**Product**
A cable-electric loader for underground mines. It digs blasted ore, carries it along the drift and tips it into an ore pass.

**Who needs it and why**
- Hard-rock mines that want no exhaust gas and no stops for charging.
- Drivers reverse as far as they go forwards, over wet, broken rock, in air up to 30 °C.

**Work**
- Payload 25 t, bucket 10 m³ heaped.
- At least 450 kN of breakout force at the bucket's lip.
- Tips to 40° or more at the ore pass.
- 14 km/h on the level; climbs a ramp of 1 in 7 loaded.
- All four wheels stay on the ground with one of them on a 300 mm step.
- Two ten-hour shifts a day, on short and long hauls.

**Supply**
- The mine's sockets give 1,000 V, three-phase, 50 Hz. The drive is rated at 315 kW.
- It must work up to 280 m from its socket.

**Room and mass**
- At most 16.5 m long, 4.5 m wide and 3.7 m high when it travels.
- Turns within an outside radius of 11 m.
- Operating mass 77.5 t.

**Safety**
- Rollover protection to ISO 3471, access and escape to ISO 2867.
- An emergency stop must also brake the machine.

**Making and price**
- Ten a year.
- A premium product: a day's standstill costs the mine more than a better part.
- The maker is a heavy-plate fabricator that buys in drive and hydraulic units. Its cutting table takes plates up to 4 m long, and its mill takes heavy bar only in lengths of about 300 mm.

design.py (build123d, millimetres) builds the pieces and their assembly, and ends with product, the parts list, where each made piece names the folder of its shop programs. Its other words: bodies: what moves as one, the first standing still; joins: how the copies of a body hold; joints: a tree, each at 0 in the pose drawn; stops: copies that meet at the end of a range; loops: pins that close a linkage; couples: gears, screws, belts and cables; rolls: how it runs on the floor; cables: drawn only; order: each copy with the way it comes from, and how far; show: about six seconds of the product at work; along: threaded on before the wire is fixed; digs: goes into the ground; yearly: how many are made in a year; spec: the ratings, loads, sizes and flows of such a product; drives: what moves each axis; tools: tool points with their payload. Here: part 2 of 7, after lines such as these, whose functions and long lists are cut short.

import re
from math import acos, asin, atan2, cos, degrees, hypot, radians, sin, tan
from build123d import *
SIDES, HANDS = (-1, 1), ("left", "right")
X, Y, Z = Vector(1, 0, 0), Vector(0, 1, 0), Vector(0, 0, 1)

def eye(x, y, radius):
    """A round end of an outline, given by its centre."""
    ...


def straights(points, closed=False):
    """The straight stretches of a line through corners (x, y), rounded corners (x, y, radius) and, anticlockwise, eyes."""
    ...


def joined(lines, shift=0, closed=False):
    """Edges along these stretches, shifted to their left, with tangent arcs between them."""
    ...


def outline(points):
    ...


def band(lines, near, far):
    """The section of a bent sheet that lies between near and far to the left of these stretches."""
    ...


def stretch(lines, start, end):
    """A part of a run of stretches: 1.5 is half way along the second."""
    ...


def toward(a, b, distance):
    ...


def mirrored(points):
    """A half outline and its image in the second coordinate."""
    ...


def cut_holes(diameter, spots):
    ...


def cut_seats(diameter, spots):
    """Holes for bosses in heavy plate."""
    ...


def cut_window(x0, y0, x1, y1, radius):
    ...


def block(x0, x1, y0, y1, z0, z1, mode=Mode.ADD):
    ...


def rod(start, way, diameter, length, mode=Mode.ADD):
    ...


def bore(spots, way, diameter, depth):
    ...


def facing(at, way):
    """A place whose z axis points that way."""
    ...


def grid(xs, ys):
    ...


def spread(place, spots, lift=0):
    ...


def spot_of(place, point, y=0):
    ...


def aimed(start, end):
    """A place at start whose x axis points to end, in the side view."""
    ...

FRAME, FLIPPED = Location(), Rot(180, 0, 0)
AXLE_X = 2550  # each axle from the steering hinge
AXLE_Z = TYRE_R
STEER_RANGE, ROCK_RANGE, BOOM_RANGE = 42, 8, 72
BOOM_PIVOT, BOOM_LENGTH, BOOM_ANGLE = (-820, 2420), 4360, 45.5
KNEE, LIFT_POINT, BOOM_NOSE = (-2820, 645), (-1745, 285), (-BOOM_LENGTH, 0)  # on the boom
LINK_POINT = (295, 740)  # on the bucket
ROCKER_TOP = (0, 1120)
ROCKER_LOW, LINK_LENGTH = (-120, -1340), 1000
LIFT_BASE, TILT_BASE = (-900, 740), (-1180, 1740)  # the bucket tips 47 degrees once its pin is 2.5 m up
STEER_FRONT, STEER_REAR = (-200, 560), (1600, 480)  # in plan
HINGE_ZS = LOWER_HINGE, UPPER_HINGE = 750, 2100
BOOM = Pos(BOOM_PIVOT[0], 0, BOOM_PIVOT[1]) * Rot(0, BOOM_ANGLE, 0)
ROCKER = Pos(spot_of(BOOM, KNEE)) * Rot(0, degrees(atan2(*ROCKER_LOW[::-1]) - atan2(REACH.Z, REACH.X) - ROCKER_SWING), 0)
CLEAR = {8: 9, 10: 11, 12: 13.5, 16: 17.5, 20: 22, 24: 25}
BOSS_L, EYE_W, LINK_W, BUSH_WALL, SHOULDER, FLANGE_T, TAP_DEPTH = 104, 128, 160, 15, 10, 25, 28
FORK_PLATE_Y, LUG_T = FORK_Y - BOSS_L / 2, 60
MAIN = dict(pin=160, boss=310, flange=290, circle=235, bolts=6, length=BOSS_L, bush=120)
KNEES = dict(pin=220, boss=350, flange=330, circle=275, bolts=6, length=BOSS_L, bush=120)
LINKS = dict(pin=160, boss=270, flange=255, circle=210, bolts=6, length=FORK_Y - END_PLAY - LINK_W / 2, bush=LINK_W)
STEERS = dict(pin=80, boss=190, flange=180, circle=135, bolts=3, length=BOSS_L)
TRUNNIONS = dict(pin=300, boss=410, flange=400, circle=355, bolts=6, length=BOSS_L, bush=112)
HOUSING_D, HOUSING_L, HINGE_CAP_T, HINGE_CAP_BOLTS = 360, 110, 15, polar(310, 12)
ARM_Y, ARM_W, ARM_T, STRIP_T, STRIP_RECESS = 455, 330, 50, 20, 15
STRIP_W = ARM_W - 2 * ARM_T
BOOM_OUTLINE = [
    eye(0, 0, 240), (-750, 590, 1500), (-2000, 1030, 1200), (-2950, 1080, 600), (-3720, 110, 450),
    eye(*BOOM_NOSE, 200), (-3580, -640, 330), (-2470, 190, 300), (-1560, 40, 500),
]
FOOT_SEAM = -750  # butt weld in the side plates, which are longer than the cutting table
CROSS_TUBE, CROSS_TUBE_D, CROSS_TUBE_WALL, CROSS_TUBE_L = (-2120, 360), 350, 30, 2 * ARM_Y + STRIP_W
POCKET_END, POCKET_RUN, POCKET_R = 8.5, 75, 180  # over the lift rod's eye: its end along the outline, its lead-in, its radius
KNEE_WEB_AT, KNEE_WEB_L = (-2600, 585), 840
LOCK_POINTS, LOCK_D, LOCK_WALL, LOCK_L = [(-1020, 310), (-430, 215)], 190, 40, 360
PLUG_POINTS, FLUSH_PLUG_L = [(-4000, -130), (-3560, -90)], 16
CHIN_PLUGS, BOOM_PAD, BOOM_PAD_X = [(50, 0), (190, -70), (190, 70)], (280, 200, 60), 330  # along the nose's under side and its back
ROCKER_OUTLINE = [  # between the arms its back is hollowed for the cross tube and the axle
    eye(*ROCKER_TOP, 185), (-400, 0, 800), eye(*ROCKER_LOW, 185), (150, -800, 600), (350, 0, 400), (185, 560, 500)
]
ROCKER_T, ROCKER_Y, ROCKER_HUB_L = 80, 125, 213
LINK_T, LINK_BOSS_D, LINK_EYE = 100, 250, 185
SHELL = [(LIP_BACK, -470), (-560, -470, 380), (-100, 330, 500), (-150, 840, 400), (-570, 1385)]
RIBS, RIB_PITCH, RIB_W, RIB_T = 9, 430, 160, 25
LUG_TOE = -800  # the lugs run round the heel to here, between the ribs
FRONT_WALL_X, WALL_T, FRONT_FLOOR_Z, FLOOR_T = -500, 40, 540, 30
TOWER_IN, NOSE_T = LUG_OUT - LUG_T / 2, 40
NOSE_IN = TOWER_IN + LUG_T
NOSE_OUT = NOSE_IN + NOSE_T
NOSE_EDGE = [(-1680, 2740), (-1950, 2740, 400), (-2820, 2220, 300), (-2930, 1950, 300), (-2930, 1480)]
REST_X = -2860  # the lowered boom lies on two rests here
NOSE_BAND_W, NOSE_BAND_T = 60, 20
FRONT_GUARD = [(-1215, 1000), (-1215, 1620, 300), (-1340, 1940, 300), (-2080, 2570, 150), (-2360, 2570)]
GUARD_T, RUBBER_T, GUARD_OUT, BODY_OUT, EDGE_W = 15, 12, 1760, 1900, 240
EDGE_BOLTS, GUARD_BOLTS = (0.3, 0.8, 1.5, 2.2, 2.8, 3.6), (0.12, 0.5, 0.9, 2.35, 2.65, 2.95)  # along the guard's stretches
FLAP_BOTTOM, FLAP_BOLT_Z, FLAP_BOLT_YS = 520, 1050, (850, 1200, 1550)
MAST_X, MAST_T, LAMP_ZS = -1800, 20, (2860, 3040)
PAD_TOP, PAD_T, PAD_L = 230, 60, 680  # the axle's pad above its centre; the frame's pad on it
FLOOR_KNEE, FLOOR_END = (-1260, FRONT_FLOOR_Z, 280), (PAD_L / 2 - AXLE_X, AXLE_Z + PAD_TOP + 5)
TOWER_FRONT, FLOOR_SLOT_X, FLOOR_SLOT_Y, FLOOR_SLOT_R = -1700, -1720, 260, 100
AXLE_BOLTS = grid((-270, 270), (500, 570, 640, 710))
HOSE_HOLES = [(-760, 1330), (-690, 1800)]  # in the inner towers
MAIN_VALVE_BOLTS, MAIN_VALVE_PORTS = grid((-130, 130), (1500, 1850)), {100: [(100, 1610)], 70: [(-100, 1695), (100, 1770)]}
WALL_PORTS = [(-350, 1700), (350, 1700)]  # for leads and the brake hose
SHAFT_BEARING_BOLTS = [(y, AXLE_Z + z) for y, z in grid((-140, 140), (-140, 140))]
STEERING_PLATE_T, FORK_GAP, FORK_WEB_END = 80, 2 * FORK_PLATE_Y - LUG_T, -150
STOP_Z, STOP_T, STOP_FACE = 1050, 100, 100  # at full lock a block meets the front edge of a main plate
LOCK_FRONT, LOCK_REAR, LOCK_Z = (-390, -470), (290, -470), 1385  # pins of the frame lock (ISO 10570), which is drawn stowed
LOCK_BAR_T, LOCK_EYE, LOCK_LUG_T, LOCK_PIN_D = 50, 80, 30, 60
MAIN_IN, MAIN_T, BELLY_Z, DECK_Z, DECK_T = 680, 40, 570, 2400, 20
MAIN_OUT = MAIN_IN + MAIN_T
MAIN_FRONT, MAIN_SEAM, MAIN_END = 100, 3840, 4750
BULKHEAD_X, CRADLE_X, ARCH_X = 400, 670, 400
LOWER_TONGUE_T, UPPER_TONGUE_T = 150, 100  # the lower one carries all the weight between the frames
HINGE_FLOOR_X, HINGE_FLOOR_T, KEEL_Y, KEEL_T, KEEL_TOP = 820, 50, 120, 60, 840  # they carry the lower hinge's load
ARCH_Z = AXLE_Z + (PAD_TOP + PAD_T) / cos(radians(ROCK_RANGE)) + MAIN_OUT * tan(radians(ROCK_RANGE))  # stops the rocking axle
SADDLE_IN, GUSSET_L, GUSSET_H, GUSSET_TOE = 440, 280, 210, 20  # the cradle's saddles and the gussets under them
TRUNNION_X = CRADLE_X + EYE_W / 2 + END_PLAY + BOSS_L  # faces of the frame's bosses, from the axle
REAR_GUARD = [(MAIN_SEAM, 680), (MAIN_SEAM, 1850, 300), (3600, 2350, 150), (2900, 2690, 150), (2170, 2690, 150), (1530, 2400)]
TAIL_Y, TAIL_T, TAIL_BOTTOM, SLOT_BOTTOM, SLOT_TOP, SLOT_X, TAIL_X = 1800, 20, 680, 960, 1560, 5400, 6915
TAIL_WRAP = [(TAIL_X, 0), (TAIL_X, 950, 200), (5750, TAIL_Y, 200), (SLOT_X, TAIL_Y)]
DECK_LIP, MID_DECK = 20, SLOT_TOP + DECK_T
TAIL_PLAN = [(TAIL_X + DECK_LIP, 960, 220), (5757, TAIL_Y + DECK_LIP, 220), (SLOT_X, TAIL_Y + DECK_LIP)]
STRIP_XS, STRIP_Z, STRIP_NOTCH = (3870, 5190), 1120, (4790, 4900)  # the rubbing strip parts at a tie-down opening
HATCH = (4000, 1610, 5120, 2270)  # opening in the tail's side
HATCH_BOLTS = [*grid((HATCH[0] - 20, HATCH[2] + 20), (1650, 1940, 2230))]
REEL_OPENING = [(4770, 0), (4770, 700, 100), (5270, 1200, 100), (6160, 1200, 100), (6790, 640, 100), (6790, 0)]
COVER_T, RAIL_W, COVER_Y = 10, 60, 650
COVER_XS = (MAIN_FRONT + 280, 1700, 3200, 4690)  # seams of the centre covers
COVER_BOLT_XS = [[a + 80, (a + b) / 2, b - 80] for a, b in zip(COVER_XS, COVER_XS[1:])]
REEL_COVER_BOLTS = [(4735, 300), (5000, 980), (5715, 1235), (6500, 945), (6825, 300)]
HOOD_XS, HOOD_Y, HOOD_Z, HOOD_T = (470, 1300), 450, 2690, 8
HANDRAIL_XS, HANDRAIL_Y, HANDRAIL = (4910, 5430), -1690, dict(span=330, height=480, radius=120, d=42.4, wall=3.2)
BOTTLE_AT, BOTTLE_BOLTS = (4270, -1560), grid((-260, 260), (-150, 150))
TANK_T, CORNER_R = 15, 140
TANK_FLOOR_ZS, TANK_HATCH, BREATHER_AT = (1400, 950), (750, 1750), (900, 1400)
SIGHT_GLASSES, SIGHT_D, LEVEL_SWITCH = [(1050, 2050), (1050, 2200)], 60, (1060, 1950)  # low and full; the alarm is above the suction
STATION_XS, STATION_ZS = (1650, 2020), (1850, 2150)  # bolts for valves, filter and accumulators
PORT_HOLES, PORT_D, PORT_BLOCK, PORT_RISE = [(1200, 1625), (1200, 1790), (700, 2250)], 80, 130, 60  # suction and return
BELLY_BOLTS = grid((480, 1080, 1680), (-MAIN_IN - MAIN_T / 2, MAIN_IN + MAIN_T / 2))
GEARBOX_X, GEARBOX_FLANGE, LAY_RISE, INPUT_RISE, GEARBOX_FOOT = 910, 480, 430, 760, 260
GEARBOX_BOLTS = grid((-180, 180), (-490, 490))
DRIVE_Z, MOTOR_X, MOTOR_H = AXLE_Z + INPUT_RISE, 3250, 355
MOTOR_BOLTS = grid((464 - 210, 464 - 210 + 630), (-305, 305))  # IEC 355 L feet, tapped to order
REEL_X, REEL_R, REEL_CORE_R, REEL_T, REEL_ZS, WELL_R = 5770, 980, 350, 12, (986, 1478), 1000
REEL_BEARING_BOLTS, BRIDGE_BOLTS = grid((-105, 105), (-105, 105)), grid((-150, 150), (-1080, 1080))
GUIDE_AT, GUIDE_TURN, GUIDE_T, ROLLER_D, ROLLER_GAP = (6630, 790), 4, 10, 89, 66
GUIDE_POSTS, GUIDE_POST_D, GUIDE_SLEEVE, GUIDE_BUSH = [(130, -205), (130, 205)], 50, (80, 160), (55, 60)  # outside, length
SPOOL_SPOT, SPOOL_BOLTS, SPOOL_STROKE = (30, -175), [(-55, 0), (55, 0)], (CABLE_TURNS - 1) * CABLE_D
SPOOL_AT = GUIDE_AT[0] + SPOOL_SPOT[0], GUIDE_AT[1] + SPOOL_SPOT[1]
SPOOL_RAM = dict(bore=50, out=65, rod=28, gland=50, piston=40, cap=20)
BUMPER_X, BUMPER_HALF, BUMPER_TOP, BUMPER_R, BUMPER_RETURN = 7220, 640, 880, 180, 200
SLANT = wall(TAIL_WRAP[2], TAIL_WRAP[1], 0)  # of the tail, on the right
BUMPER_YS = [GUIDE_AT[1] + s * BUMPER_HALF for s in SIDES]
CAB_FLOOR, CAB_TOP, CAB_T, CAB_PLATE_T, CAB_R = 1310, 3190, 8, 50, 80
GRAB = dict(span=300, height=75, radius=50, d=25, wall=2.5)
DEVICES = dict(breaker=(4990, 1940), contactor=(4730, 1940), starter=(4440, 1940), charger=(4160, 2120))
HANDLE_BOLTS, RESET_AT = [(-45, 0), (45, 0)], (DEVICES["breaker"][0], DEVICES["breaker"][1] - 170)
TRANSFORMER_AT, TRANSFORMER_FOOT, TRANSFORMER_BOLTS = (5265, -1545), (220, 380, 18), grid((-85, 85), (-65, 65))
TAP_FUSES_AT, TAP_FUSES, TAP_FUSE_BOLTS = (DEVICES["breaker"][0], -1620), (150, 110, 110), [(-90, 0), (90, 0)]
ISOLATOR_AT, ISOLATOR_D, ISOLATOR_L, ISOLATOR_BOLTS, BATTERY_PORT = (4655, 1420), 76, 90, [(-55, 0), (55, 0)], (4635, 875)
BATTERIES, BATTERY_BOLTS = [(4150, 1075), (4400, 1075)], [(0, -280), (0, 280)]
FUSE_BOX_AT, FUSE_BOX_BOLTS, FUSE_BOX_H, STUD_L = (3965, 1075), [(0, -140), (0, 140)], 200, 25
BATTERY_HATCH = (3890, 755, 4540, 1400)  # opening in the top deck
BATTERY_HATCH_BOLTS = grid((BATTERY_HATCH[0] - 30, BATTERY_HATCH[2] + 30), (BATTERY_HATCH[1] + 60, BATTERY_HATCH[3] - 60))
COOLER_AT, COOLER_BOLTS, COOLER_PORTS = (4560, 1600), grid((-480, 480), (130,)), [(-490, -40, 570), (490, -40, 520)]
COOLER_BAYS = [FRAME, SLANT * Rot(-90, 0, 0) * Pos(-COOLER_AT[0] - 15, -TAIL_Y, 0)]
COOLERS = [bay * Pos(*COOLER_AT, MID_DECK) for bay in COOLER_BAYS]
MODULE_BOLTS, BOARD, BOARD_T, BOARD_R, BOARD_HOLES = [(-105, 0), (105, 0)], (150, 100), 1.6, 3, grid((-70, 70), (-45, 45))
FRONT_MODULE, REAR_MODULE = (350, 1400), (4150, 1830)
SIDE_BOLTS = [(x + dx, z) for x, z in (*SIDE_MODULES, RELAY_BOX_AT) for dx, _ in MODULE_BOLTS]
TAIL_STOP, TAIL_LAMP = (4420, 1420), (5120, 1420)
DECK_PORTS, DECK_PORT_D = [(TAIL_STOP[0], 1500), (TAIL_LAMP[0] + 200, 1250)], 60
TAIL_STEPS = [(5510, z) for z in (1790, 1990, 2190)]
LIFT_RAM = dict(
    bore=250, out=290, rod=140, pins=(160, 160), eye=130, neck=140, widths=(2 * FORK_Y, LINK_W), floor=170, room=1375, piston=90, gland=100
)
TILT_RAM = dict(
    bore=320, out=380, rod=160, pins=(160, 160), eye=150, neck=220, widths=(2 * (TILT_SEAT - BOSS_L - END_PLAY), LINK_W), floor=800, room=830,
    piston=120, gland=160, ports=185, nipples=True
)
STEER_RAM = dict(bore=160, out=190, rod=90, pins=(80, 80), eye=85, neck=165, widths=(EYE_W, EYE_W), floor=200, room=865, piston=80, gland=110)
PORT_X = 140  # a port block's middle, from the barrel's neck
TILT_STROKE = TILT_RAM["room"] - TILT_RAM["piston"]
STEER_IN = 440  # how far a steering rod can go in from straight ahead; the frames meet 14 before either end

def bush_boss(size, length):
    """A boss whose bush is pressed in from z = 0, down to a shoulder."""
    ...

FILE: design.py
def make_bucket_lug():
    with BuildPart() as lug:
        with BuildSketch(Plane.XZ):
            add(outline([
                (LUG_TOE, SHELL[1][1]), (LUG_TOE, SHELL[1][1] - RIB_T), (-560, SHELL[1][1] - RIB_T, 300), eye(0, 0, 260), (70, 650, 400),
                (-50, 1040, 150), toward(SHELL[3], SHELL[4], 330), SHELL[3], SHELL[2], SHELL[1],
            ]))
            cut_seats(MAIN["boss"], [(0, 0)])
        extrude(amount=LUG_T / 2, both=True)
    return lug.part


def make_link_lug():
    with BuildPart() as lug:
        with BuildSketch(Plane.XZ):
            add(outline([
                toward(SHELL[1], SHELL[2], 700), eye(*LINK_POINT, 195), (20, 1130, 400), toward(SHELL[3], SHELL[4], 600), SHELL[3], SHELL[2]
            ]))
            cut_seats(LINKS["boss"], [LINK_POINT])
        extrude(amount=LUG_T / 2, both=True)
    return lug.part


# ---------------------------------------------------------------- boom, rocker and link


def arm_plate(keep, tube=False):
    """A side plate of a boom arm, ahead of the seam (keep -1) or behind it (keep 1)."""
    with BuildPart() as plate:
        with BuildSketch(Plane.XZ):
            add(outline(BOOM_OUTLINE))
            cut_seats(MAIN["boss"], [(0, 0), BOOM_NOSE])
            cut_seats(KNEES["boss"], [KNEE])
            cut_seats(LINKS["boss"], [LIFT_POINT])
            cut_seats(LOCK_D, LOCK_POINTS)
            if tube:
                cut_seats(CROSS_TUBE_D, [CROSS_TUBE])
            cut_holes(24, PLUG_POINTS[:1] if tube else PLUG_POINTS)
            with Locations((FOOT_SEAM + keep * BOOM_LENGTH, 0)):
                Rectangle(2 * BOOM_LENGTH, BOOM_LENGTH, mode=Mode.INTERSECT)
        extrude(amount=ARM_T / 2, both=True)
    return plate.part


def make_boom_outer_plate():
    return arm_plate(-1)


def make_boom_inner_plate():
    return arm_plate(-1, tube=True)


def make_boom_foot_plate():
    return arm_plate(1)


def on_boom_edge(k):
    """The start of a straight stretch of the strips' outer face, with x along it and z outward."""
    a, b = (Vector(p.X, 0, p.Y) for p in straights(BOOM_OUTLINE, closed=True)[k])
    return aimed(a, b) * FLIPPED * Pos(0, 0, -STRIP_RECESS)


def arm_strip(start, end, tapped=()):
    """A rolled strip that closes the arm between its side plates; the lift cylinder enters between two of them."""
    with BuildPart() as strip:
        section = band(stretch(straights(BOOM_OUTLINE, closed=True), start, end), STRIP_RECESS, STRIP_RECESS + STRIP_T)
        extrude(Plane.XZ * section, amount=STRIP_W / 2, both=True)
        if tapped:
            with Locations(*tapped):
                Hole(24 / 2, STRIP_T)
    return strip.part


def make_boom_foot_strip():
    return arm_strip(POCKET_END, 10.5)


def make_boom_top_strip():
    return arm_strip(1.5, 4.5)


def make_boom_under_strip():
    return arm_strip(4.5, 7.5, spread(on_boom_edge(6), CHIN_PLUGS))


def make_boom_pocket_strip():
    """Runs on from the foot strip, over the lift rod's eye and down to the under strip, and keeps the arm a closed box."""
    under, _, foot = joined(stretch(straights(BOOM_OUTLINE, closed=True), 7, POCKET_END), STRIP_RECESS + STRIP_T)
    outer, along = POCKET_R + STRIP_T, under % 0
    start, knuckle = foot @ 1, foot @ 1 - (foot % 1) * POCKET_RUN
    end = under @ 0 + along * ((Vector(LIFT_POINT) - under @ 0).dot(along) - outer)
    with BuildPart() as strip:
        back = straights([(start.X, start.Y), (knuckle.X, knuckle.Y, POCKET_R), eye(*LIFT_POINT, outer), (end.X, end.Y)])
        extrude(Plane.XZ * band(back, 0, STRIP_T), amount=STRIP_W / 2, both=True)
    return strip.part


def make_knee_web():
    """Joins an arm's side plates behind the knee, so that they share the rocker's overhung load."""
    with BuildPart() as web:
        Box(STRIP_T, STRIP_W, KNEE_WEB_L)
    return web.part


def make_boom_pad():
    with BuildPart() as pad:
        with BuildSketch():
            RectangleRounded(*BOOM_PAD[:2], 20)
        extrude(amount=BOOM_PAD[2])
    return pad.part


def make_boom_cross_tube():
    with BuildPart() as tube:
        with BuildSketch():
            Circle(CROSS_TUBE_D / 2)
            Circle(CROSS_TUBE_D / 2 - CROSS_TUBE_WALL, mode=Mode.SUBTRACT)
        extrude(amount=CROSS_TUBE_L / 2, both=True)
    return tube.part


def make_lock_sleeve():
    """An open boss through the arm, for a service pin; the pin is left out."""
    with BuildPart() as sleeve:
        with BuildSketch():
            Circle(LOCK_D / 2)
            Circle(LOCK_D / 2 - LOCK_WALL, mode=Mode.SUBTRACT)
        extrude(amount=LOCK_L / 2, both=True)
    return sleeve.part


def make_lifting_lug():
    with BuildPart() as lug:
        with BuildSketch(Plane.XZ):
            add(outline([(-120, 0), (120, 0), eye(0, 70, 65)]))
            cut_holes(60, [(0, 70)])
        extrude(amount=25 / 2, both=True)
    return lug.part


def make_rocker_plate():
    with BuildPart() as plate:
        with BuildSketch(Plane.XZ):
            add(outline(ROCKER_OUTLINE))
            cut_seats(KNEES["boss"], [(0, 0)])
            cut_seats(LINKS["boss"], [ROCKER_TOP, ROCKER_LOW])
        extrude(amount=ROCKER_T / 2, both=True)
    return plate.part


def make_rocker_web():
    with BuildPart() as web:
        Box(40, 2 * ROCKER_Y - ROCKER_T, 420)
    return web.part


def make_rocker_hub():
    return bush_boss(KNEES, ROCKER_HUB_L)


def make_bucket_link():
    with BuildPart() as link:
        with BuildSketch(Plane.XZ):
            add(outline([
                eye(0, 0, LINK_EYE), (350, -95, 300), (LINK_LENGTH - 350, -95, 300), eye(LINK_LENGTH, 0, LINK_EYE),
                (LINK_LENGTH - 350, 95, 300), (350, 95, 300)
            ]))
            cut_seats(LINK_BOSS_D, [(0, 0), (LINK_LENGTH, 0)])
        extrude(amount=LINK_T / 2, both=True)
    return link.part


# ---------------------------------------------------------------- cylinders


def ram_end(ram):
    return ram["floor"] + ram["room"] + ram["gland"]


def ram_port(place, ram, y, lean=0):
    """The last two points of a hose that ends on a barrel's port block; its elbow may lean toward the base."""
    return [(place * Pos(ram["neck"] + PORT_X - lean * lead, y, ram["out"] / 2 + 45 + lead)).position for lead in (40, 0)]


def ram_barrel(ram):
    """A barrel along x from its base pin, with gland, port block and the pipe to its rod side."""
    r, out, top, neck = ram["bore"] / 2, ram["out"] / 2, ram["floor"] + ram["room"], ram["neck"]
    width, ports = ram["widths"][0], ram.get("ports", 55)
    with BuildPart() as barrel:
        with BuildSketch():
            add(outline([
                (neck, 0), (neck, out - 25), (neck + 25, out), (ram_end(ram) - 15, out), (ram_end(ram), out - 15),
                (ram_end(ram), ram["rod"] / 2 + 0.1), (top, ram["rod"] / 2 + 0.1), (top, r), (ram["floor"], r), (ram["floor"], 0),
            ]))
        revolve(axis=Axis.X)
        rod((0, -width / 2, 0), Y, 2 * ram["eye"], width)
        block(0, neck, -min(out, width) * 0.45, min(out, width) * 0.45, -ram["eye"] * 0.7, ram["eye"] * 0.7)
        if "nipples" in ram:
            rod((0, 0, 0), -Z, 11, ram["eye"] + 15)
        bore([(0, -width / 2, 0)], Y, ram["pins"][0], width)
        block(neck + PORT_X - 80, neck + PORT_X + 80, -ports, ports, out - 12, out + 45)
        rod((neck + PORT_X, 0, out + 22), X, 28, top - 90 - neck - PORT_X)
        block(top - 100, top - 30, -25, 25, out - 5, out + 40)
    return barrel.part


def ram_rod(ram, length):
    """A rod with its piston; the eye is the origin, the piston's far face lies at -length."""
    width = ram["widths"][1]
    neck = min(ram["rod"], width) / 2 - 4
    with BuildPart() as piston:
        rod((0, -width / 2, 0), Y, 2 * ram["eye"], width)
        with BuildSketch():
            add(outline([
                (-length, 0), (-length, ram["bore"] / 2 - 0.1), (ram["piston"] - length, ram["bore"] / 2 - 0.1),
                (ram["piston"] - length, ram["rod"] / 2), (-ram["eye"] - 70, ram["rod"] / 2), (-ram["eye"] - 30, neck),
                (-ram["eye"] * 0.7, neck), (-ram["eye"] * 0.7, 0),
            ]))
        revolve(axis=Axis.X)
        if "nipples" in ram:
            rod((0, 0, 0), X, 11, ram["eye"] + 15)
        bore([(0, -width / 2, 0)], Y, ram["pins"][1], width)
    return piston.part


LIFT_ENDS = [(spot_of(FRAME, LIFT_BASE, s * ARM_Y), spot_of(BOOM, LIFT_POINT, s * ARM_Y)) for s in SIDES]
TILT_ENDS = (spot_of(FRAME, TILT_BASE), spot_of(ROCKER, ROCKER_TOP))
STEER_ENDS = [(
    Vector(STEER_REAR[0], s * STEER_REAR[1], LOWER_HINGE), Vector(STEER_FRONT[0], s * STEER_FRONT[1], LOWER_HINGE)
) for s in SIDES]
LIFT_BARRELS = [aimed(*ends) * FLIPPED for ends in LIFT_ENDS]
TILT_BARREL = aimed(*TILT_ENDS)
STEER_BARRELS = [Location(Plane(a, x_dir=b - a, z_dir=Z.cross(b - a) * s)) for s, (a, b) in zip(SIDES, STEER_ENDS)]
LIFT_SPAN, TILT_SPAN, STEER_SPAN = ((b - a).length for a, b in (LIFT_ENDS[0], TILT_ENDS, STEER_ENDS[0]))


def make_lift_barrel():
    return ram_barrel(LIFT_RAM)


def make_lift_rod():
    return ram_rod(LIFT_RAM, LIFT_SPAN - LIFT_RAM["floor"] - LIFT_RAM["room"] + LIFT_RAM["piston"])


def make_tilt_barrel():
    return ram_barrel(TILT_RAM)


def make_tilt_rod():
    return ram_rod(TILT_RAM, TILT_SPAN - TILT_RAM["floor"] - TILT_STROKE)


def make_steering_barrel():
    return ram_barrel(STEER_RAM)


def make_steering_rod():
    return ram_rod(STEER_RAM, STEER_SPAN - STEER_RAM["floor"] - STEER_IN)


# ---------------------------------------------------------------- front frame

WALL_FRONT, WALL_REAR = FRONT_WALL_X - WALL_T / 2, FRONT_WALL_X + WALL_T / 2
PAD_Z = AXLE_Z + PAD_TOP


def make_tower_plate():
    with BuildPart() as plate:
        with BuildSketch(Plane.XZ):
            add(outline([
                (WALL_REAR, 520), (WALL_REAR, 2420, 200), (-700, 2710, 200), (TOWER_FRONT, 2630, 60), (TOWER_FRONT, 920, 60),
                (-1270, 520, 200)
            ]))
            cut_seats(MAIN["boss"], [BOOM_PIVOT, LIFT_BASE])
            cut_holes(MAIN["boss"], [TILT_BASE])  # the tilt cylinder's pin goes in through it
        extrude(amount=LUG_T / 2, both=True)
    return plate.part


def make_inner_tower():
    floor = FRONT_FLOOR_Z + FLOOR_T
    with BuildPart() as plate:
        with BuildSketch(Plane.XZ):
            add(outline([
                (WALL_FRONT, floor), (WALL_FRONT, 2420), eye(*BOOM_PIVOT, 270), eye(*TILT_BASE, 320), (-1500, 1200, 400), (-1120, floor)
            ]))
            cut_seats(MAIN["boss"], [BOOM_PIVOT, TILT_BASE, LIFT_BASE])
            cut_holes(220, HOSE_HOLES)
        extrude(amount=LUG_T / 2, both=True)
    return plate.part


def make_nose_plate():
    with BuildPart() as plate:
        with BuildSketch(Plane.XZ):
            add(outline([
                (-1150, 900, 60), (-1150, 2560, 100), (-1560, NOSE_EDGE[0][1], 300), *NOSE_EDGE[1:], (FLOOR_END[0], PAD_Z + PAD_T),
                (FLOOR_END[0], PAD_Z - 25), (-1680, 900, 100)
            ]))
            cut_holes(MAIN["boss"], [TILT_BASE])
            cut_holes(20, GUARD_BOLT_SPOTS)
        extrude(amount=NOSE_T / 2, both=True)
    return plate.part


def make_nose_band():
    with BuildPart() as strip:
        extrude(Plane.XZ * band(straights([*NOSE_EDGE[:-1], (NOSE_EDGE[-1][0], 1400)]), -NOSE_BAND_T, 0), amount=NOSE_BAND_W / 2, both=True)
    return strip.part


def make_boom_rest():
    lowered = BOOM * Rot(0, -BOOM_RANGE, 0)
    a, b = (spot_of(lowered, (p.X, p.Y)) for p in straights(BOOM_OUTLINE, closed=True)[7])
    top = a.Z + (b.Z - a.Z) * (REST_X - LUG_T / 2 - a.X) / (b.X - a.X)
    with BuildPart() as rest:
        with BuildSketch(Plane.YZ):
            add(outline([(455, PAD_Z + PAD_T), (NOSE_IN, PAD_Z + PAD_T), (NOSE_IN, top), (280, top), (280, top - 30)]))
        extrude(amount=LUG_T / 2, both=True)
    return rest.part


def make_front_wall():
    with BuildPart() as plate:
        with BuildSketch(Plane.YZ):
            add(outline([(-TOWER_IN, FRONT_FLOOR_Z), (TOWER_IN, FRONT_FLOOR_Z), (TOWER_IN, 2330), (-TOWER_IN, 2330)]))
            cut_holes(260, [(0, AXLE_Z)])
            cut_holes(16, [*SHAFT_BEARING_BOLTS])
            cut_holes(CLEAR[16], MAIN_VALVE_BOLTS)
            for d, spots in MAIN_VALVE_PORTS.items():
                cut_holes(d, spots)
            cut_holes(PORT_D, WALL_PORTS)
            cut_holes(8, [(FRONT_MODULE[0] + y, FRONT_MODULE[1] + z) for y, z in MODULE_BOLTS])
        extrude(amount=WALL_T / 2, both=True)
    return plate.part


def make_front_floor():
    lines = straights([FLOOR_END, FLOOR_KNEE, (WALL_FRONT, FRONT_FLOOR_Z)])
    slope = aimed(*(Vector(p.X, 0, p.Y) for p in lines[0]))
    step, slot = ((x - FLOOR_END[0]) * (lines[0][1] - lines[0][0]).length / (lines[0][1] - lines[0][0]).X for x in (TOWER_FRONT, FLOOR_SLOT_X))
    with BuildPart() as floor:
        extrude(Plane.XZ * band(lines, 0, FLOOR_T), amount=TOWER_IN, both=True)
        with BuildSketch(Plane(slope)):
            add(outline(mirrored([(0, -NOSE_IN), (step - FLOOR_T, -NOSE_IN)])))
        extrude(amount=FLOOR_T)
        with BuildSketch(Plane(slope)):
            add(outline(mirrored([(0, -FLOOR_SLOT_Y), (slot, -FLOOR_SLOT_Y, FLOOR_SLOT_R)])))
        extrude(amount=FLOOR_T, mode=Mode.SUBTRACT)
        bore([(-700, 0, FRONT_FLOOR_Z)], Z, 120, FLOOR_T)  # drain
    return floor.part


def make_axle_pad():
    with BuildPart() as pad:
        with BuildSketch():
            add(outline([(-PAD_L / 2, 455, 30), (PAD_L / 2, 455, 30), (PAD_L / 2, 800, 30), (-PAD_L / 2, 800, 30)]))
            cut_holes(24, AXLE_BOLTS)
        extrude(amount=PAD_T / 2, both=True)
    return pad.part


def make_steering_plate():
    """One of the lower hinge's two plates, with the lugs for both steering rods."""
    with BuildPart() as plate:
        with BuildSketch():
            add(outline(mirrored([(WALL_REAR, -600), eye(STEER_FRONT[0], -STEER_FRONT[1], 135), eye(0, 0, 230)])))
            cut_seats(LINKS["boss"], [(0, 0)])
            cut_seats(STEERS["boss"], [(STEER_FRONT[0], s * STEER_FRONT[1]) for s in SIDES])
        extrude(amount=STEERING_PLATE_T / 2, both=True)
    return plate.part


def make_fork_web():
    """Stands between the steering plates, in line with an inner tower."""
    with BuildPart() as web:
        with BuildSketch(Plane.XZ):
            add(outline(mirrored([(WALL_REAR, -FORK_GAP / 2), (FORK_WEB_END, -FORK_GAP / 2)])))
        extrude(amount=LUG_T / 2, both=True)
    return web.part


def make_hinge_plate():
    with BuildPart() as plate:
        with BuildSketch():
            add(outline(mirrored([(WALL_REAR, -520), (WALL_REAR + 60, -520, 40), eye(0, 0, 230)])))
            cut_seats(LINKS["boss"], [(0, 0)])
        extrude(amount=LUG_T / 2, both=True)
    return plate.part


def make_steering_stop():
    middle = MAIN_IN + MAIN_T / 2
    outer, inner = (Vector(MAIN_FRONT, middle + s * STOP_FACE / 2).rotate(Axis.Z, STEER_RANGE) for s in (1, -1))
    with BuildPart() as stop:
        with BuildSketch():
            add(outline([(WALL_REAR, 420), (inner.X, inner.Y), (outer.X, outer.Y), (WALL_REAR, outer.Y)]))
        extrude(amount=STOP_T / 2, both=True)
    return stop.part


LOCK_SPAN, LOCK_REACH, LOCK_GRIP = LOCK_REAR[0] - LOCK_FRONT[0], LOCK_FRONT[0] - WALL_REAR, LOCK_BAR_T / 2 + 1 + LOCK_LUG_T
COTTER_Z, COTTER_D, COTTER_CATCH = 2 * LOCK_GRIP + 6, 7, 0.8  # from under the head


def make_lock_lug():
    """Its hole is the origin, and its wall lies toward -x."""
    with BuildPart() as lug:
        with BuildSketch():
            add(outline([(-LOCK_REACH, -110), eye(0, 0, LOCK_EYE), (-LOCK_REACH, 110)]))
            cut_holes(LOCK_PIN_D + 3, [(0, 0)])
        extrude(amount=LOCK_LUG_T / 2, both=True)
    return lug.part


def make_lock_bar():
    with BuildPart() as bar:
        with BuildSketch():
            SlotCenterToCenter(LOCK_SPAN, 2 * LOCK_EYE)
            cut_holes(LOCK_PIN_D + 3, [(s * LOCK_SPAN / 2, 0) for s in SIDES])
        extrude(amount=LOCK_BAR_T / 2, both=True)
    return bar.part


def make_lock_pin():
    r, tip = LOCK_PIN_D / 2, COTTER_Z + 20
    with BuildPart() as pin:
        revolve(Plane.XZ * outline([(0, -45), (r + 6, -45), (r + 8, -43), (r + 8, 0), (r, 0), (r, tip - 6), (r - 2, tip), (0, tip)]), Axis.Z)
        bore([(-r, 0, COTTER_Z)], X, COTTER_D + 1, 2 * r)
    return pin.part


def make_spring_cotter():
    """Its straight leg lies along x; the other one springs over the lock pin. The waves of that leg are drawn as a notch"""
    r = LOCK_PIN_D / 2
    span, tip, back = r + COTTER_D / 2 - COTTER_CATCH, r + 20, -r - 50
    with BuildPart() as cotter:
        with BuildLine() as wire:
            Line((tip, 0), (back, 0))
            ThreePointArc((back, 0), (back - span / 2, span / 2), (back, span))
            Line((back, span), (tip - 30, span))
            JernArc((tip - 30, span), (1, 0), 40, 30)
        with BuildSketch(Plane.YZ.offset(tip)):
            Circle(COTTER_D / 2)
        sweep(path=wire.line)
        with BuildSketch():
            Circle(r)
            Rectangle(2 * r, 2 * COTTER_D, mode=Mode.SUBTRACT)
        extrude(amount=COTTER_D, both=True, mode=Mode.SUBTRACT)
    return cotter.part


def guard_spots(fractions, lift):
    """Points off the front mudguard's outer face, each with the face's direction."""
    lines = straights(FRONT_GUARD)
    spots = [(a + (b - a) * (f % 1), (b - a).cross(Z).normalized()) for f in fractions for a, b in [lines[int(f)]]]
    return [((p.X + n.X * lift, p.Y + n.Y * lift), Vector(n.X, 0, n.Y)) for p, n in spots]


def guard_seats(y, lift=0):
    return [facing((x, y, z), way) for (x, z), way in guard_spots(EDGE_BOLTS, lift)]


def make_guard_flange():
    """Welded under the mudguard's inner edge, and bolted to the nose plate."""
    with BuildPart() as flange:
        with BuildSketch(Plane.XZ):
            add(band(straights(FRONT_GUARD), GUARD_T, 130))
            cut_holes(CLEAR[20], GUARD_BOLT_SPOTS)
        extrude(amount=DECK_T / 2, both=True)
    return flange.part


GUARD_W, EDGE_BOLT_Y = GUARD_OUT - NOSE_OUT, GUARD_OUT - 50
GUARD_Y = NOSE_OUT + GUARD_W / 2
GUARD_BOLT_SPOTS = [spot for spot, _ in guard_spots(GUARD_BOLTS, -75)]


def front_mudguard(side):
    with BuildPart() as guard:
        extrude(Plane.XZ * band(straights(FRONT_GUARD), 0, GUARD_T), amount=GUARD_W / 2, both=True)
        with Locations(*guard_seats(side * (EDGE_BOLT_Y - GUARD_Y))):
            Hole(12 / 2, GUARD_T)
        bore([(FRONT_GUARD[0][0], side * (y - GUARD_Y), FLAP_BOLT_Z) for y in FLAP_BOLT_YS], -X, 12, GUARD_T)
    return guard.part


def make_left_mudguard():
    return front_mudguard(-1)


def make_right_mudguard():
    return front_mudguard(1)


def mudguard_edge(side):
    """A rubber strip that takes the knocks from the tunnel's wall."""
    with BuildPart() as edge:
        extrude(
            Plane.XZ * band(straights([(FRONT_GUARD[0][0], FLAP_BOTTOM), *FRONT_GUARD[1:]]), -RUBBER_T, 0), amount=EDGE_W / 2, both=True
        )
        with Locations(*guard_seats(side * (EDGE_BOLT_Y - BODY_OUT + EDGE_W / 2), RUBBER_T)):
            Hole(CLEAR[12] / 2, RUBBER_T)
    return edge.part


def make_left_guard_edge():
    return mudguard_edge(-1)


def make_right_guard_edge():
    return mudguard_edge(1)


def make_mud_flap():
    with BuildPart() as flap:
        with BuildSketch(Plane.YZ):
            add(outline([(-450, FLAP_BOTTOM, 40), (450, FLAP_BOTTOM, 40), (450, FLAP_BOLT_Z + 50), (-450, FLAP_BOLT_Z + 50)]))
            cut_holes(CLEAR[12], [(y - FLAP_BOLT_YS[1], FLAP_BOLT_Z) for y in FLAP_BOLT_YS])
        extrude(amount=RUBBER_T / 2, both=True)
    return flap.part


def make_lamp_mast():
    foot = NOSE_EDGE[0][1] + NOSE_BAND_T
    with BuildPart() as mast:
        with BuildSketch(Plane.YZ):
            add(outline([(-NOSE_BAND_W / 2, foot), (NOSE_BAND_W / 2, foot), (NOSE_BAND_W / 2, 3100, 20), (-NOSE_BAND_W / 2, 3100, 20)]))
            cut_holes(CLEAR[12], [(0, z) for z in LAMP_ZS])
        extrude(amount=MAST_T / 2, both=True)
    return mast.part


# ---------------------------------------------------------------- rear frame

BULKHEAD_FRONT, BULKHEAD_REAR = BULKHEAD_X - WALL_T / 2, BULKHEAD_X + WALL_T / 2
TRUNNION_WALL_X = TRUNNION_X - BOSS_L / 2
BED_T = 30
BED_Z = DRIVE_Z - MOTOR_H - BED_T
RAIL_XS = (BULKHEAD_REAR, COVER_XS[1], COVER_XS[-1])


def make_main_plate():
    with BuildPart() as plate:
        with BuildSketch(Plane.XZ):
            add(outline([
                (MAIN_FRONT, 930), (BULKHEAD_FRONT - 20, 930, 40), (BULKHEAD_FRONT - 20, BELLY_Z), (AXLE_X - ARCH_X - 300, BELLY_Z, 60),
                (AXLE_X - ARCH_X, 900, 200), (AXLE_X - ARCH_X, ARCH_Z, 70), (AXLE_X + ARCH_X, ARCH_Z, 70), (AXLE_X + ARCH_X, 900, 200),
                (AXLE_X + ARCH_X + 300, BELLY_Z, 60), (3500, BELLY_Z, 200), (MAIN_SEAM, TAIL_BOTTOM), (MAIN_SEAM, DECK_Z),
                (MAIN_FRONT, DECK_Z, 30),
            ]))
            cut_holes(CLEAR[16], grid(STATION_XS, STATION_ZS))
            cut_holes(PORT_D, PORT_HOLES)
            cut_holes(16, [LEVEL_SWITCH])
        extrude(amount=MAIN_T / 2, both=True)
        bore([(x, MAIN_T / 2, z) for x, z in SIDE_BOLTS], -Y, 8, 16)
        bore([(x, 0, BELLY_Z) for x, y in BELLY_BOLTS if y > 0], Z, 16, TAP_DEPTH)
    return plate.part


def make_motor_bay_plate():
    with BuildPart() as plate:
        with BuildSketch(Plane.XZ):
            add(outline([(MAIN_SEAM, TAIL_BOTTOM), (MAIN_END, TAIL_BOTTOM), (MAIN_END, DECK_Z), (MAIN_SEAM, DECK_Z)]))
            cut_window(4150, 1950, 4450, 2280, 60)  # for cables, hoses and cooling air
            cut_holes(120, [(3940, 2300)])
        extrude(amount=MAIN_T / 2, both=True)
    return plate.part


def make_front_bulkhead():
    notch = [(MAIN_IN, 625), (255, 625, 40), (255, 875, 40), (MAIN_IN, 875)]  # the steering cylinders swing in it
    half = [(MAIN_IN, BELLY_Z), *notch, (MAIN_IN, DECK_Z)]
    with BuildPart() as plate:
        with BuildSketch(Plane.YZ):
            add(outline([*half, *((-p[0], *p[1:]) for p in reversed(half))]))
            cut_holes(420, [(0, AXLE_Z)])
            cut_window(-560, 1560, 560, 1860, 100)  # for hoses
        extrude(amount=WALL_T / 2, both=True)
    return plate.part


def hinge_tongue(half, thickness):
    with BuildPart() as tongue:
        with BuildSketch():
            add(outline([*half, eye(0, 0, 225), *((x, -y) for x, y in reversed(half))]))
            cut_seats(HOUSING_D, [(0, 0)])
        extrude(amount=thickness / 2, both=True)
    return tongue.part


def make_lower_tongue():
    return hinge_tongue([(BULKHEAD_FRONT, 225)], LOWER_TONGUE_T)


def make_upper_tongue():
    """A beam from one main plate to the other."""
    return hinge_tongue([(BULKHEAD_FRONT, MAIN_IN), (MAIN_FRONT + 80, MAIN_IN)], UPPER_TONGUE_T)


def make_hinge_floor():
    with BuildPart() as floor:
        with BuildSketch():
            add(outline(mirrored([(BULKHEAD_REAR, -MAIN_IN), (HINGE_FLOOR_X, -MAIN_IN)])))
        extrude(amount=HINGE_FLOOR_T)
    return floor.part


def make_keel():
    """Stands behind the lower tongue on the hinge floor, and runs under the gearbox to the trunnion wall."""
    step, end = BELLY_Z + HINGE_FLOOR_T, AXLE_X - TRUNNION_WALL_X - WALL_T / 2
    with BuildPart() as keel:
        with BuildSketch(Plane.XZ):
            add(outline([
                (BULKHEAD_REAR, step), (HINGE_FLOOR_X, step), (HINGE_FLOOR_X, BELLY_Z), (end, BELLY_Z), (end, BELLY_Z + 100),
                (HINGE_FLOOR_X + 100, KEEL_TOP, 300), (BULKHEAD_REAR, KEEL_TOP),
            ]))
        extrude(amount=KEEL_T / 2, both=True)
    return keel.part


def make_trunnion_wall():
    with BuildPart() as plate:
        with BuildSketch(Plane.YZ):
            add(outline([(-MAIN_IN, BELLY_Z), (MAIN_IN, BELLY_Z), (MAIN_IN, BED_Z), (-MAIN_IN, BED_Z)]))
            cut_seats(TRUNNIONS["boss"], [(0, AXLE_Z)])
        extrude(amount=WALL_T / 2, both=True)
    return plate.part


def make_steering_anchor():
    x, y = STEER_REAR
    back = AXLE_X - TRUNNION_WALL_X - WALL_T / 2
    with BuildPart() as plate:
        with BuildSketch():
            add(outline([eye(x, y, 125), (back, y - 150), (back, MAIN_IN), (x - 125, MAIN_IN)]))
            cut_seats(STEERS["boss"], [STEER_REAR])
        extrude(amount=LUG_T / 2, both=True)
    return plate.part


def make_gearbox_shelf():
    with BuildPart() as shelf:
        with BuildSketch():
            add(outline([(-270, 400, 40), (270, 400, 40), (270, MAIN_IN), (-270, MAIN_IN)]))
            cut_holes(24, [(x, y) for x, y in GEARBOX_BOLTS if y > 0])
        extrude(amount=PAD_T / 2, both=True)
    return shelf.part


def make_motor_bed():
    front = AXLE_X + TRUNNION_WALL_X - WALL_T / 2
    with BuildPart() as bed:
        with BuildSketch():
            add(outline(mirrored([(front, -MAIN_IN), (MAIN_END, -MAIN_IN)])))
            cut_holes(CLEAR[24], [(MOTOR_X + x, y) for x, y in MOTOR_BOLTS])
        extrude(amount=BED_T / 2, both=True)
    return bed.part


def cover_rail(start, end):
    with BuildPart() as rail:
        with BuildSketch():
            add(outline(mirrored([(start, -RAIL_W / 2), (end, -RAIL_W / 2)])))
            cut_holes(12, [(x, 0) for xs in COVER_BOLT_XS for x in xs if start < x < end])
        extrude(amount=DECK_T / 2, both=True)
    return rail.part


def make_front_rail():
    return cover_rail(*RAIL_XS[:2])


def make_rear_rail():
    return cover_rail(*RAIL_XS[1:])


def make_rear_mudguard():
    with BuildPart() as guard:
        extrude(Plane.XZ * band(straights(REAR_GUARD), 0, GUARD_T), amount=(BODY_OUT - MAIN_OUT) / 2, both=True)
    return guard.part


def make_mudguard_cheek():
    """Closes the arch between the main plate and the mudguard."""
    rear = toward(REAR_GUARD[3], REAR_GUARD[2], 600)
    with BuildPart() as cheek:
        with BuildSketch(Plane.XZ):
            add(outline([
                (REAR_GUARD[-1][0] + 60, DECK_Z), (rear[0], DECK_Z), rear, *REAR_GUARD[3:5], toward(REAR_GUARD[5], REAR_GUARD[4], 66)
            ]))
        extrude(amount=DECK_T / 2, both=True)
    return cheek.part


def make_mudguard_rim():
    with BuildPart() as rim:
        extrude(Plane.XZ * band(stretch(straights(REAR_GUARD), 1.5, 4.95), 0, 55), amount=GUARD_T / 2, both=True)
    return rim.part


def make_reel_bulkhead():
    half = TAIL_Y - TAIL_T
    with BuildPart() as plate:
        with BuildSketch(Plane.YZ):
            add(outline([(-half, TAIL_BOTTOM), (half, TAIL_BOTTOM), (half, SLOT_TOP), (-half, SLOT_TOP)]))
        extrude(amount=FLOOR_T / 2, both=True)
    return plate.part


def make_tail_beam():
    with BuildPart() as beam:
        with BuildSketch(Plane.XZ):
            add(outline([
                (MAIN_END + FLOOR_T, TAIL_BOTTOM), (TAIL_X - TAIL_T, TAIL_BOTTOM), (TAIL_X - TAIL_T, SLOT_BOTTOM - DECK_T),
                (MAIN_END + FLOOR_T, SLOT_BOTTOM - DECK_T)
            ]))
        extrude(amount=MAIN_T / 2, both=True)
    return beam.part

def tail_side(isolator=False):
    nib = toward(REAR_GUARD[2], REAR_GUARD[3], 65)
    with BuildPart() as side:
        with BuildSketch(Plane.XZ):
            add(outline([REAR_GUARD[0], (SLOT_X, TAIL_BOTTOM), (SLOT_X, DECK_Z), (nib[0], DECK_Z), nib, REAR_GUARD[2], REAR_GUARD[1]]))
            cut_window(*HATCH, 20)
            cut_window(3900, 740, 4340, 1000, 90)  # step
            for x, z in (TAIL_STOP, TAIL_LAMP):
                cut_window(x - 75, z - 85, x + 75, z + 85, 20)
            cut_window(5100, 770, 5220, 900, 20)
            cut_window(STRIP_NOTCH[0], STRIP_Z - 95, STRIP_NOTCH[1], STRIP_Z + 95, 40)
            cut_holes(90, [(4560, 890)])
            cut_holes(12, HATCH_BOLTS)
            if isolator:
                cut_holes(ISOLATOR_D + 2, [ISOLATOR_AT])
                cut_holes(8, offset_spots(ISOLATOR_AT, ISOLATOR_BOLTS))
        extrude(amount=TAIL_T / 2, both=True)
    return side.part


def make_tail_side():
    return tail_side()


def make_right_tail_side():
    return tail_side(isolator=True)


def tail_wrap(bottom, top, steps=(), bay=None):
    with BuildPart() as wrap:
        extrude(band(straights(TAIL_WRAP), 0, TAIL_T), amount=(top - bottom) / 2, both=True)
        if steps:
            with BuildSketch(Plane.XZ.offset(-TAIL_Y)):
                with Locations(*((x, z - (top + bottom) / 2) for x, z in steps)):
                    RectangleRounded(120, 130, 20)
            extrude(amount=TAIL_T, mode=Mode.SUBTRACT)
        if bay:
            with BuildSketch(Plane(Pos(0, 0, -(top + bottom) / 2) * bay * Plane.XZ.offset(-TAIL_Y).location)):
                add(outline([(x, z, 20) for x, z in ((HATCH[0], HATCH[1]), (HATCH[2], HATCH[1]), HATCH[2:], (HATCH[0], HATCH[3]))]))
                with Locations(*HATCH_BOLTS):
                    Circle(12 / 2)
            extrude(amount=TAIL_T, mode=Mode.SUBTRACT)
    return wrap.part


def make_upper_tail_wrap():
    return tail_wrap(MID_DECK, DECK_Z, TAIL_STEPS)


def make_cooler_wrap():
    return tail_wrap(MID_DECK, DECK_Z, TAIL_STEPS, COOLER_BAYS[1])


def make_lower_tail_wrap():
    return tail_wrap(TAIL_BOTTOM, SLOT_BOTTOM - DECK_T)


def bumper_path():
    """Its outer face, from the tail's end round to the slant, which it meets square."""
    slant = Plane(SLANT)
    corner = slant.origin - slant.z_dir * BUMPER_RETURN
    corner += slant.x_dir * ((BUMPER_YS[1] - corner.Y) / slant.x_dir.Y)
    foot = corner + slant.z_dir * BUMPER_RETURN
    return [(TAIL_X, BUMPER_YS[0]), *((BUMPER_X, y, BUMPER_R) for y in BUMPER_YS), (corner.X, corner.Y, BUMPER_R), (foot.X, foot.Y)]


def make_tail_bumper():
    with BuildPart() as bumper:
        extrude(Pos(0, 0, TAIL_BOTTOM) * band(straights(bumper_path()), 0, TAIL_T), amount=BUMPER_TOP - TAIL_BOTTOM, dir=Z)
    return bumper.part


def make_bumper_deck():
    with BuildPart() as deck:
        with BuildSketch():
            rim = joined(straights(bumper_path()), TAIL_T)
            add(Face(Wire([*rim, Edge.make_line(rim[-1] @ 1, rim[0] @ 0)])))
            add(outline(mirrored(TAIL_WRAP)), mode=Mode.SUBTRACT)
        extrude(amount=-DECK_T)
    return deck.part


def make_bumper_web():
    with BuildPart() as web:
        with BuildSketch(Plane.XZ):
            back, top = BUMPER_X - TAIL_T, BUMPER_TOP - DECK_T
            add(outline([(TAIL_X, TAIL_BOTTOM), (back, TAIL_BOTTOM), (back, top), (TAIL_X, top)]))
        extrude(amount=MAIN_T / 2, both=True)
    return web.part


def make_recess_back():
    """Bent plate behind a small opening in the tail's side; it carries a lamp or a stop button."""
    with BuildPart() as back:
        extrude(band(straights([(-140, 0), (-140, -130, 90), (140, -130, 90), (140, 0)]), 0, 10), amount=100, both=True)
        bore([(0, -130, 0)], Y, 12, 10)
    return back.part


def make_side_floor():
    with BuildPart() as floor:
        with BuildSketch():
            add(outline([(MAIN_SEAM, MAIN_OUT), (MAIN_END, MAIN_OUT), (MAIN_END, TAIL_Y - TAIL_T), (MAIN_SEAM, TAIL_Y - TAIL_T)]))
            cut_holes(60, [(4300, 1250)])  # drain
        extrude(amount=DECK_T / 2, both=True)
    return floor.part


def make_front_reel_floor():
    with BuildPart() as floor:
        with BuildSketch():
            add(outline(mirrored([(MAIN_END + FLOOR_T, TAIL_T - TAIL_Y), (SLOT_X, TAIL_T - TAIL_Y)])))
        extrude(amount=DECK_T / 2, both=True)
    return floor.part


def make_reel_floor():
    with BuildPart() as floor:
        with BuildSketch():
            add(outline(mirrored(TAIL_PLAN)))
            cut_holes(MAIN["pin"] + 10, [(REEL_X, 0)])
            cut_holes(16, [(REEL_X + x, y) for x, y in REEL_BEARING_BOLTS])
            cut_holes(CLEAR[16], offset_spots(GUIDE_AT, GUIDE_POSTS))
        extrude(amount=DECK_T / 2, both=True)
    return floor.part


def mid_deck(holes):
    well = REEL_X - (WELL_R**2 - MAIN_OUT**2) ** 0.5
    with BuildPart() as deck:
        with BuildSketch():
            add(outline([
                (MAIN_SEAM, MAIN_OUT), (well, MAIN_OUT), (REEL_X, 0), (TAIL_X + DECK_LIP, 0), *TAIL_PLAN,
                (SLOT_X, TAIL_Y - TAIL_T), (MAIN_SEAM, TAIL_Y - TAIL_T),
            ]))
            cut_holes(2 * WELL_R, [(REEL_X, 0)])
            cut_holes(16, [(REEL_X + x, y) for x, y in BRIDGE_BOLTS if y > 0])
            cut_holes(DECK_PORT_D, DECK_PORTS)
            for d, spots in holes.items():
                cut_holes(d, spots)
        extrude(amount=DECK_T / 2, both=True)
    return deck.part


def offset_spots(at, spots):
    return [(at[0] + x, at[1] + y) for x, y in spots]


DECK_BOLTS = [
    *(spot for at in BATTERIES for spot in offset_spots(at, BATTERY_BOLTS)), *offset_spots(FUSE_BOX_AT, FUSE_BOX_BOLTS),
    *(tuple(seat.position)[:2] for cooler in COOLERS for seat in spread(cooler, COOLER_BOLTS)), *offset_spots(SPOOL_AT, SPOOL_BOLTS),
]


def make_left_mid_deck():
    holes = {CLEAR[12]: offset_spots(TRANSFORMER_AT, TRANSFORMER_BOLTS), 8: offset_spots(TAP_FUSES_AT, TAP_FUSE_BOLTS)}
    return mid_deck({d: [(x, -y) for x, y in spots] for d, spots in holes.items()})


def make_right_mid_deck():
    return mid_deck({
        16: DECK_BOLTS, CLEAR[16]: offset_spots(GUIDE_AT, GUIDE_POSTS), SPOOL_RAM["rod"] + 12: [SPOOL_AT], DECK_PORT_D: [BATTERY_PORT]
    })


def top_deck(tapped, opening=None):
    front = toward(REAR_GUARD[2], REAR_GUARD[3], 114)[0]
    with BuildPart() as deck:
        with BuildSketch():
            add(outline([
                (front, MAIN_IN + MAIN_T / 2), (COVER_XS[-1], MAIN_IN + MAIN_T / 2), (COVER_XS[-1], 0), *REEL_OPENING,
                (TAIL_X + DECK_LIP, 0), *TAIL_PLAN[:-1], (front, TAIL_Y + DECK_LIP),
            ]))
            cut_holes(12, REEL_COVER_BOLTS + tapped)
            if opening:
                cut_window(*opening, 30)
        extrude(amount=DECK_T / 2, both=True)
    return deck.part


def make_left_top_deck():
    return top_deck([(x, -y) for x, y in offset_spots(BOTTLE_AT, BOTTLE_BOLTS)])


def make_right_top_deck():
    return top_deck(BATTERY_HATCH_BOLTS, BATTERY_HATCH)


def make_battery_cover():
    x0, y0, x1, y1 = BATTERY_HATCH
    with BuildPart() as cover:
        with BuildSketch():
            add(outline([(x0 - 60, y0 - 25, 30), (x1 + 60, y0 - 25, 30), (x1 + 60, y1 + 25, 30), (x0 - 60, y1 + 25, 30)]))
            cut_holes(CLEAR[12], BATTERY_HATCH_BOLTS)
        extrude(amount=COVER_T)
    return cover.part


def make_reel_cover():
    with BuildPart() as cover:
        with BuildSketch():
            add(outline([(4700, 3), (6860, 3), (6860, 670, 100), (6190, 1270, 100), (5240, 1270, 100), (4700, 730, 100)]))
            cut_holes(CLEAR[12], REEL_COVER_BOLTS)
        extrude(amount=COVER_T / 2, both=True)
    return cover.part


def centre_cover(k, vents=0, opening=None):
    start, end = COVER_XS[k] + 3, COVER_XS[k + 1] - 3
    with BuildPart() as cover:
        with BuildSketch():
            add(outline(mirrored([(start, 5 - MAIN_IN, 20), (end, 5 - MAIN_IN, 20)])))
            cut_holes(CLEAR[12], grid(COVER_BOLT_XS[k], (-COVER_Y, COVER_Y)))
            if vents:
                with Locations(((start + end) / 2, 0)), GridLocations(90, 520, vents, 2):
                    SlotOverall(420, 30, rotation=90, mode=Mode.SUBTRACT)
            if opening:
                cut_window(*opening, 40)
        extrude(amount=COVER_T / 2, both=True)
    return cover.part


def make_gearbox_cover():
    return centre_cover(0, opening=(HOOD_XS[0] + 40, 40 - HOOD_Y, HOOD_XS[1] - 40, HOOD_Y - 40))


def make_pump_cover():
    return centre_cover(1)


def make_motor_cover():
    return centre_cover(2, vents=12)


HOOD_PATH = [(HOOD_XS[1], DECK_Z + COVER_T), (HOOD_XS[1], HOOD_Z, 80), (HOOD_XS[0], HOOD_Z, 80), (HOOD_XS[0], DECK_Z + COVER_T)]


def make_gearbox_hood():
    with BuildPart() as hood:
        extrude(Plane.XZ * band(straights(HOOD_PATH), 0, HOOD_T), amount=HOOD_Y - HOOD_T, both=True)
    return hood.part


def make_hood_side():
    with BuildPart() as side:
        with BuildSketch(Plane.XZ):
            add(outline(HOOD_PATH))
        extrude(amount=HOOD_T / 2, both=True)
    return side.part


def make_belly_guard():
    with BuildPart() as guard:
        with BuildSketch():
            add(outline(mirrored([(BULKHEAD_FRONT, -MAIN_OUT - 10, 30), (1790, -MAIN_OUT - 10, 30)])))
            cut_holes(CLEAR[16], BELLY_BOLTS)
            cut_holes(120, [(GEARBOX_X, 0)])  # drain
        extrude(amount=DECK_T / 2, both=True)
    return guard.part


def hatch_panel(louvres):
    x0, z0, x1, z1 = HATCH
    with BuildPart() as panel:
        with BuildSketch(Plane.XZ):
            add(outline([(x0 - 40, z0 - 20, 20), (x1 + 40, z0 - 20, 20), (x1 + 40, z1 + 20, 20), (x0 - 40, z1 + 20, 20)]))
            cut_holes(CLEAR[12], HATCH_BOLTS)
            if louvres:
                with Locations(((x0 + x1) / 2, (z0 + z1) / 2)), GridLocations(350, 60, 3, louvres):
                    SlotOverall(310, 32, mode=Mode.SUBTRACT)
            else:
                cut_holes(24, [DEVICES["breaker"]])
                cut_holes(12, [RESET_AT])
                cut_holes(CLEAR[8], offset_spots(DEVICES["breaker"], HANDLE_BOLTS))
        extrude(amount=CAB_T / 2, both=True)
    return panel.part


def make_cabinet_door():
    return hatch_panel(0)


def make_cooler_grille():
    return hatch_panel(10)


def rubbing_strip(start, end):
    with BuildPart() as strip:
        with BuildSketch(Plane.XZ):
            with Locations(((start + end) / 2, STRIP_Z)):
                RectangleRounded(end - start, 120, 15)
        extrude(amount=RUBBER_T / 2, both=True)
    return strip.part


def make_rubbing_strip():
    return rubbing_strip(STRIP_XS[0], STRIP_NOTCH[0])


def make_short_rubbing_strip():
    return rubbing_strip(STRIP_NOTCH[1], STRIP_XS[1])


def hoop(span, height, radius, d, wall):
    """A tube bent to a U that stands on z = 0."""
    with BuildPart() as tube:
        with BuildLine(Plane.XZ) as path:
            FilletPolyline((-span / 2, 0), (-span / 2, height), (span / 2, height), (span / 2, 0), radius=radius)
        with BuildSketch(Plane((-span / 2, 0, 0))):
            Circle(d / 2)
            Circle(d / 2 - wall, mode=Mode.SUBTRACT)
        sweep(path=path.line)
    return tube.part


def make_handrail():
    return hoop(**HANDRAIL)


def make_grab_handle():
    return hoop(**GRAB)


# ---------------------------------------------------------------- cradle of the rear axle


def make_cradle_end():
    top = PAD_TOP + PAD_T
    with BuildPart() as plate:
        with BuildSketch(Plane.YZ):
            add(outline([(600, top), (-600, top), (-600, top - 160, 60), eye(0, 0, 290), (600, top - 160, 60)]))
            cut_seats(TRUNNIONS["boss"], [(0, 0)])
        extrude(amount=LUG_T / 2, both=True)
    return plate.part


def make_cradle_saddle():
    end = CRADLE_X - LUG_T / 2
    half = [(end, SADDLE_IN), (end, 600), (340, 620, 40), (330, 770, 30)]
    with BuildPart() as saddle:
        with BuildSketch():
            add(outline([*half, *((-p[0], *p[1:]) for p in reversed(half))]))
            cut_holes(24, AXLE_BOLTS)
        extrude(amount=PAD_T / 2, both=True)
    return saddle.part


def make_cradle_web():
    with BuildPart() as web:
        with BuildSketch(Plane.XZ):
            add(outline([(-CRADLE_X, 0), (CRADLE_X, 0), (CRADLE_X, 40), (300, 210, 300), (-300, 210, 300), (-CRADLE_X, 40)]))
        extrude(amount=FLOOR_T / 2, both=True)
    return web.part


def make_cradle_gusset():
    """Braces an end under a saddle: the axle's pull and braking reach the frame through the trunnions, well below the saddles."""
    end = CRADLE_X - LUG_T / 2
    toe = end - GUSSET_L
    with BuildPart() as gusset:
        with BuildSketch(Plane.XZ):
            add(outline([(end, 0), (toe, 0), (toe, -GUSSET_TOE), (end - GUSSET_TOE, -GUSSET_H), (end, -GUSSET_H)]))
        extrude(amount=FLOOR_T / 2, both=True)
    return gusset.part


# ---------------------------------------------------------------- oil tank, cabin base and ladder

OIL_FLOOR = TANK_FLOOR_ZS[0] + TANK_T / 2
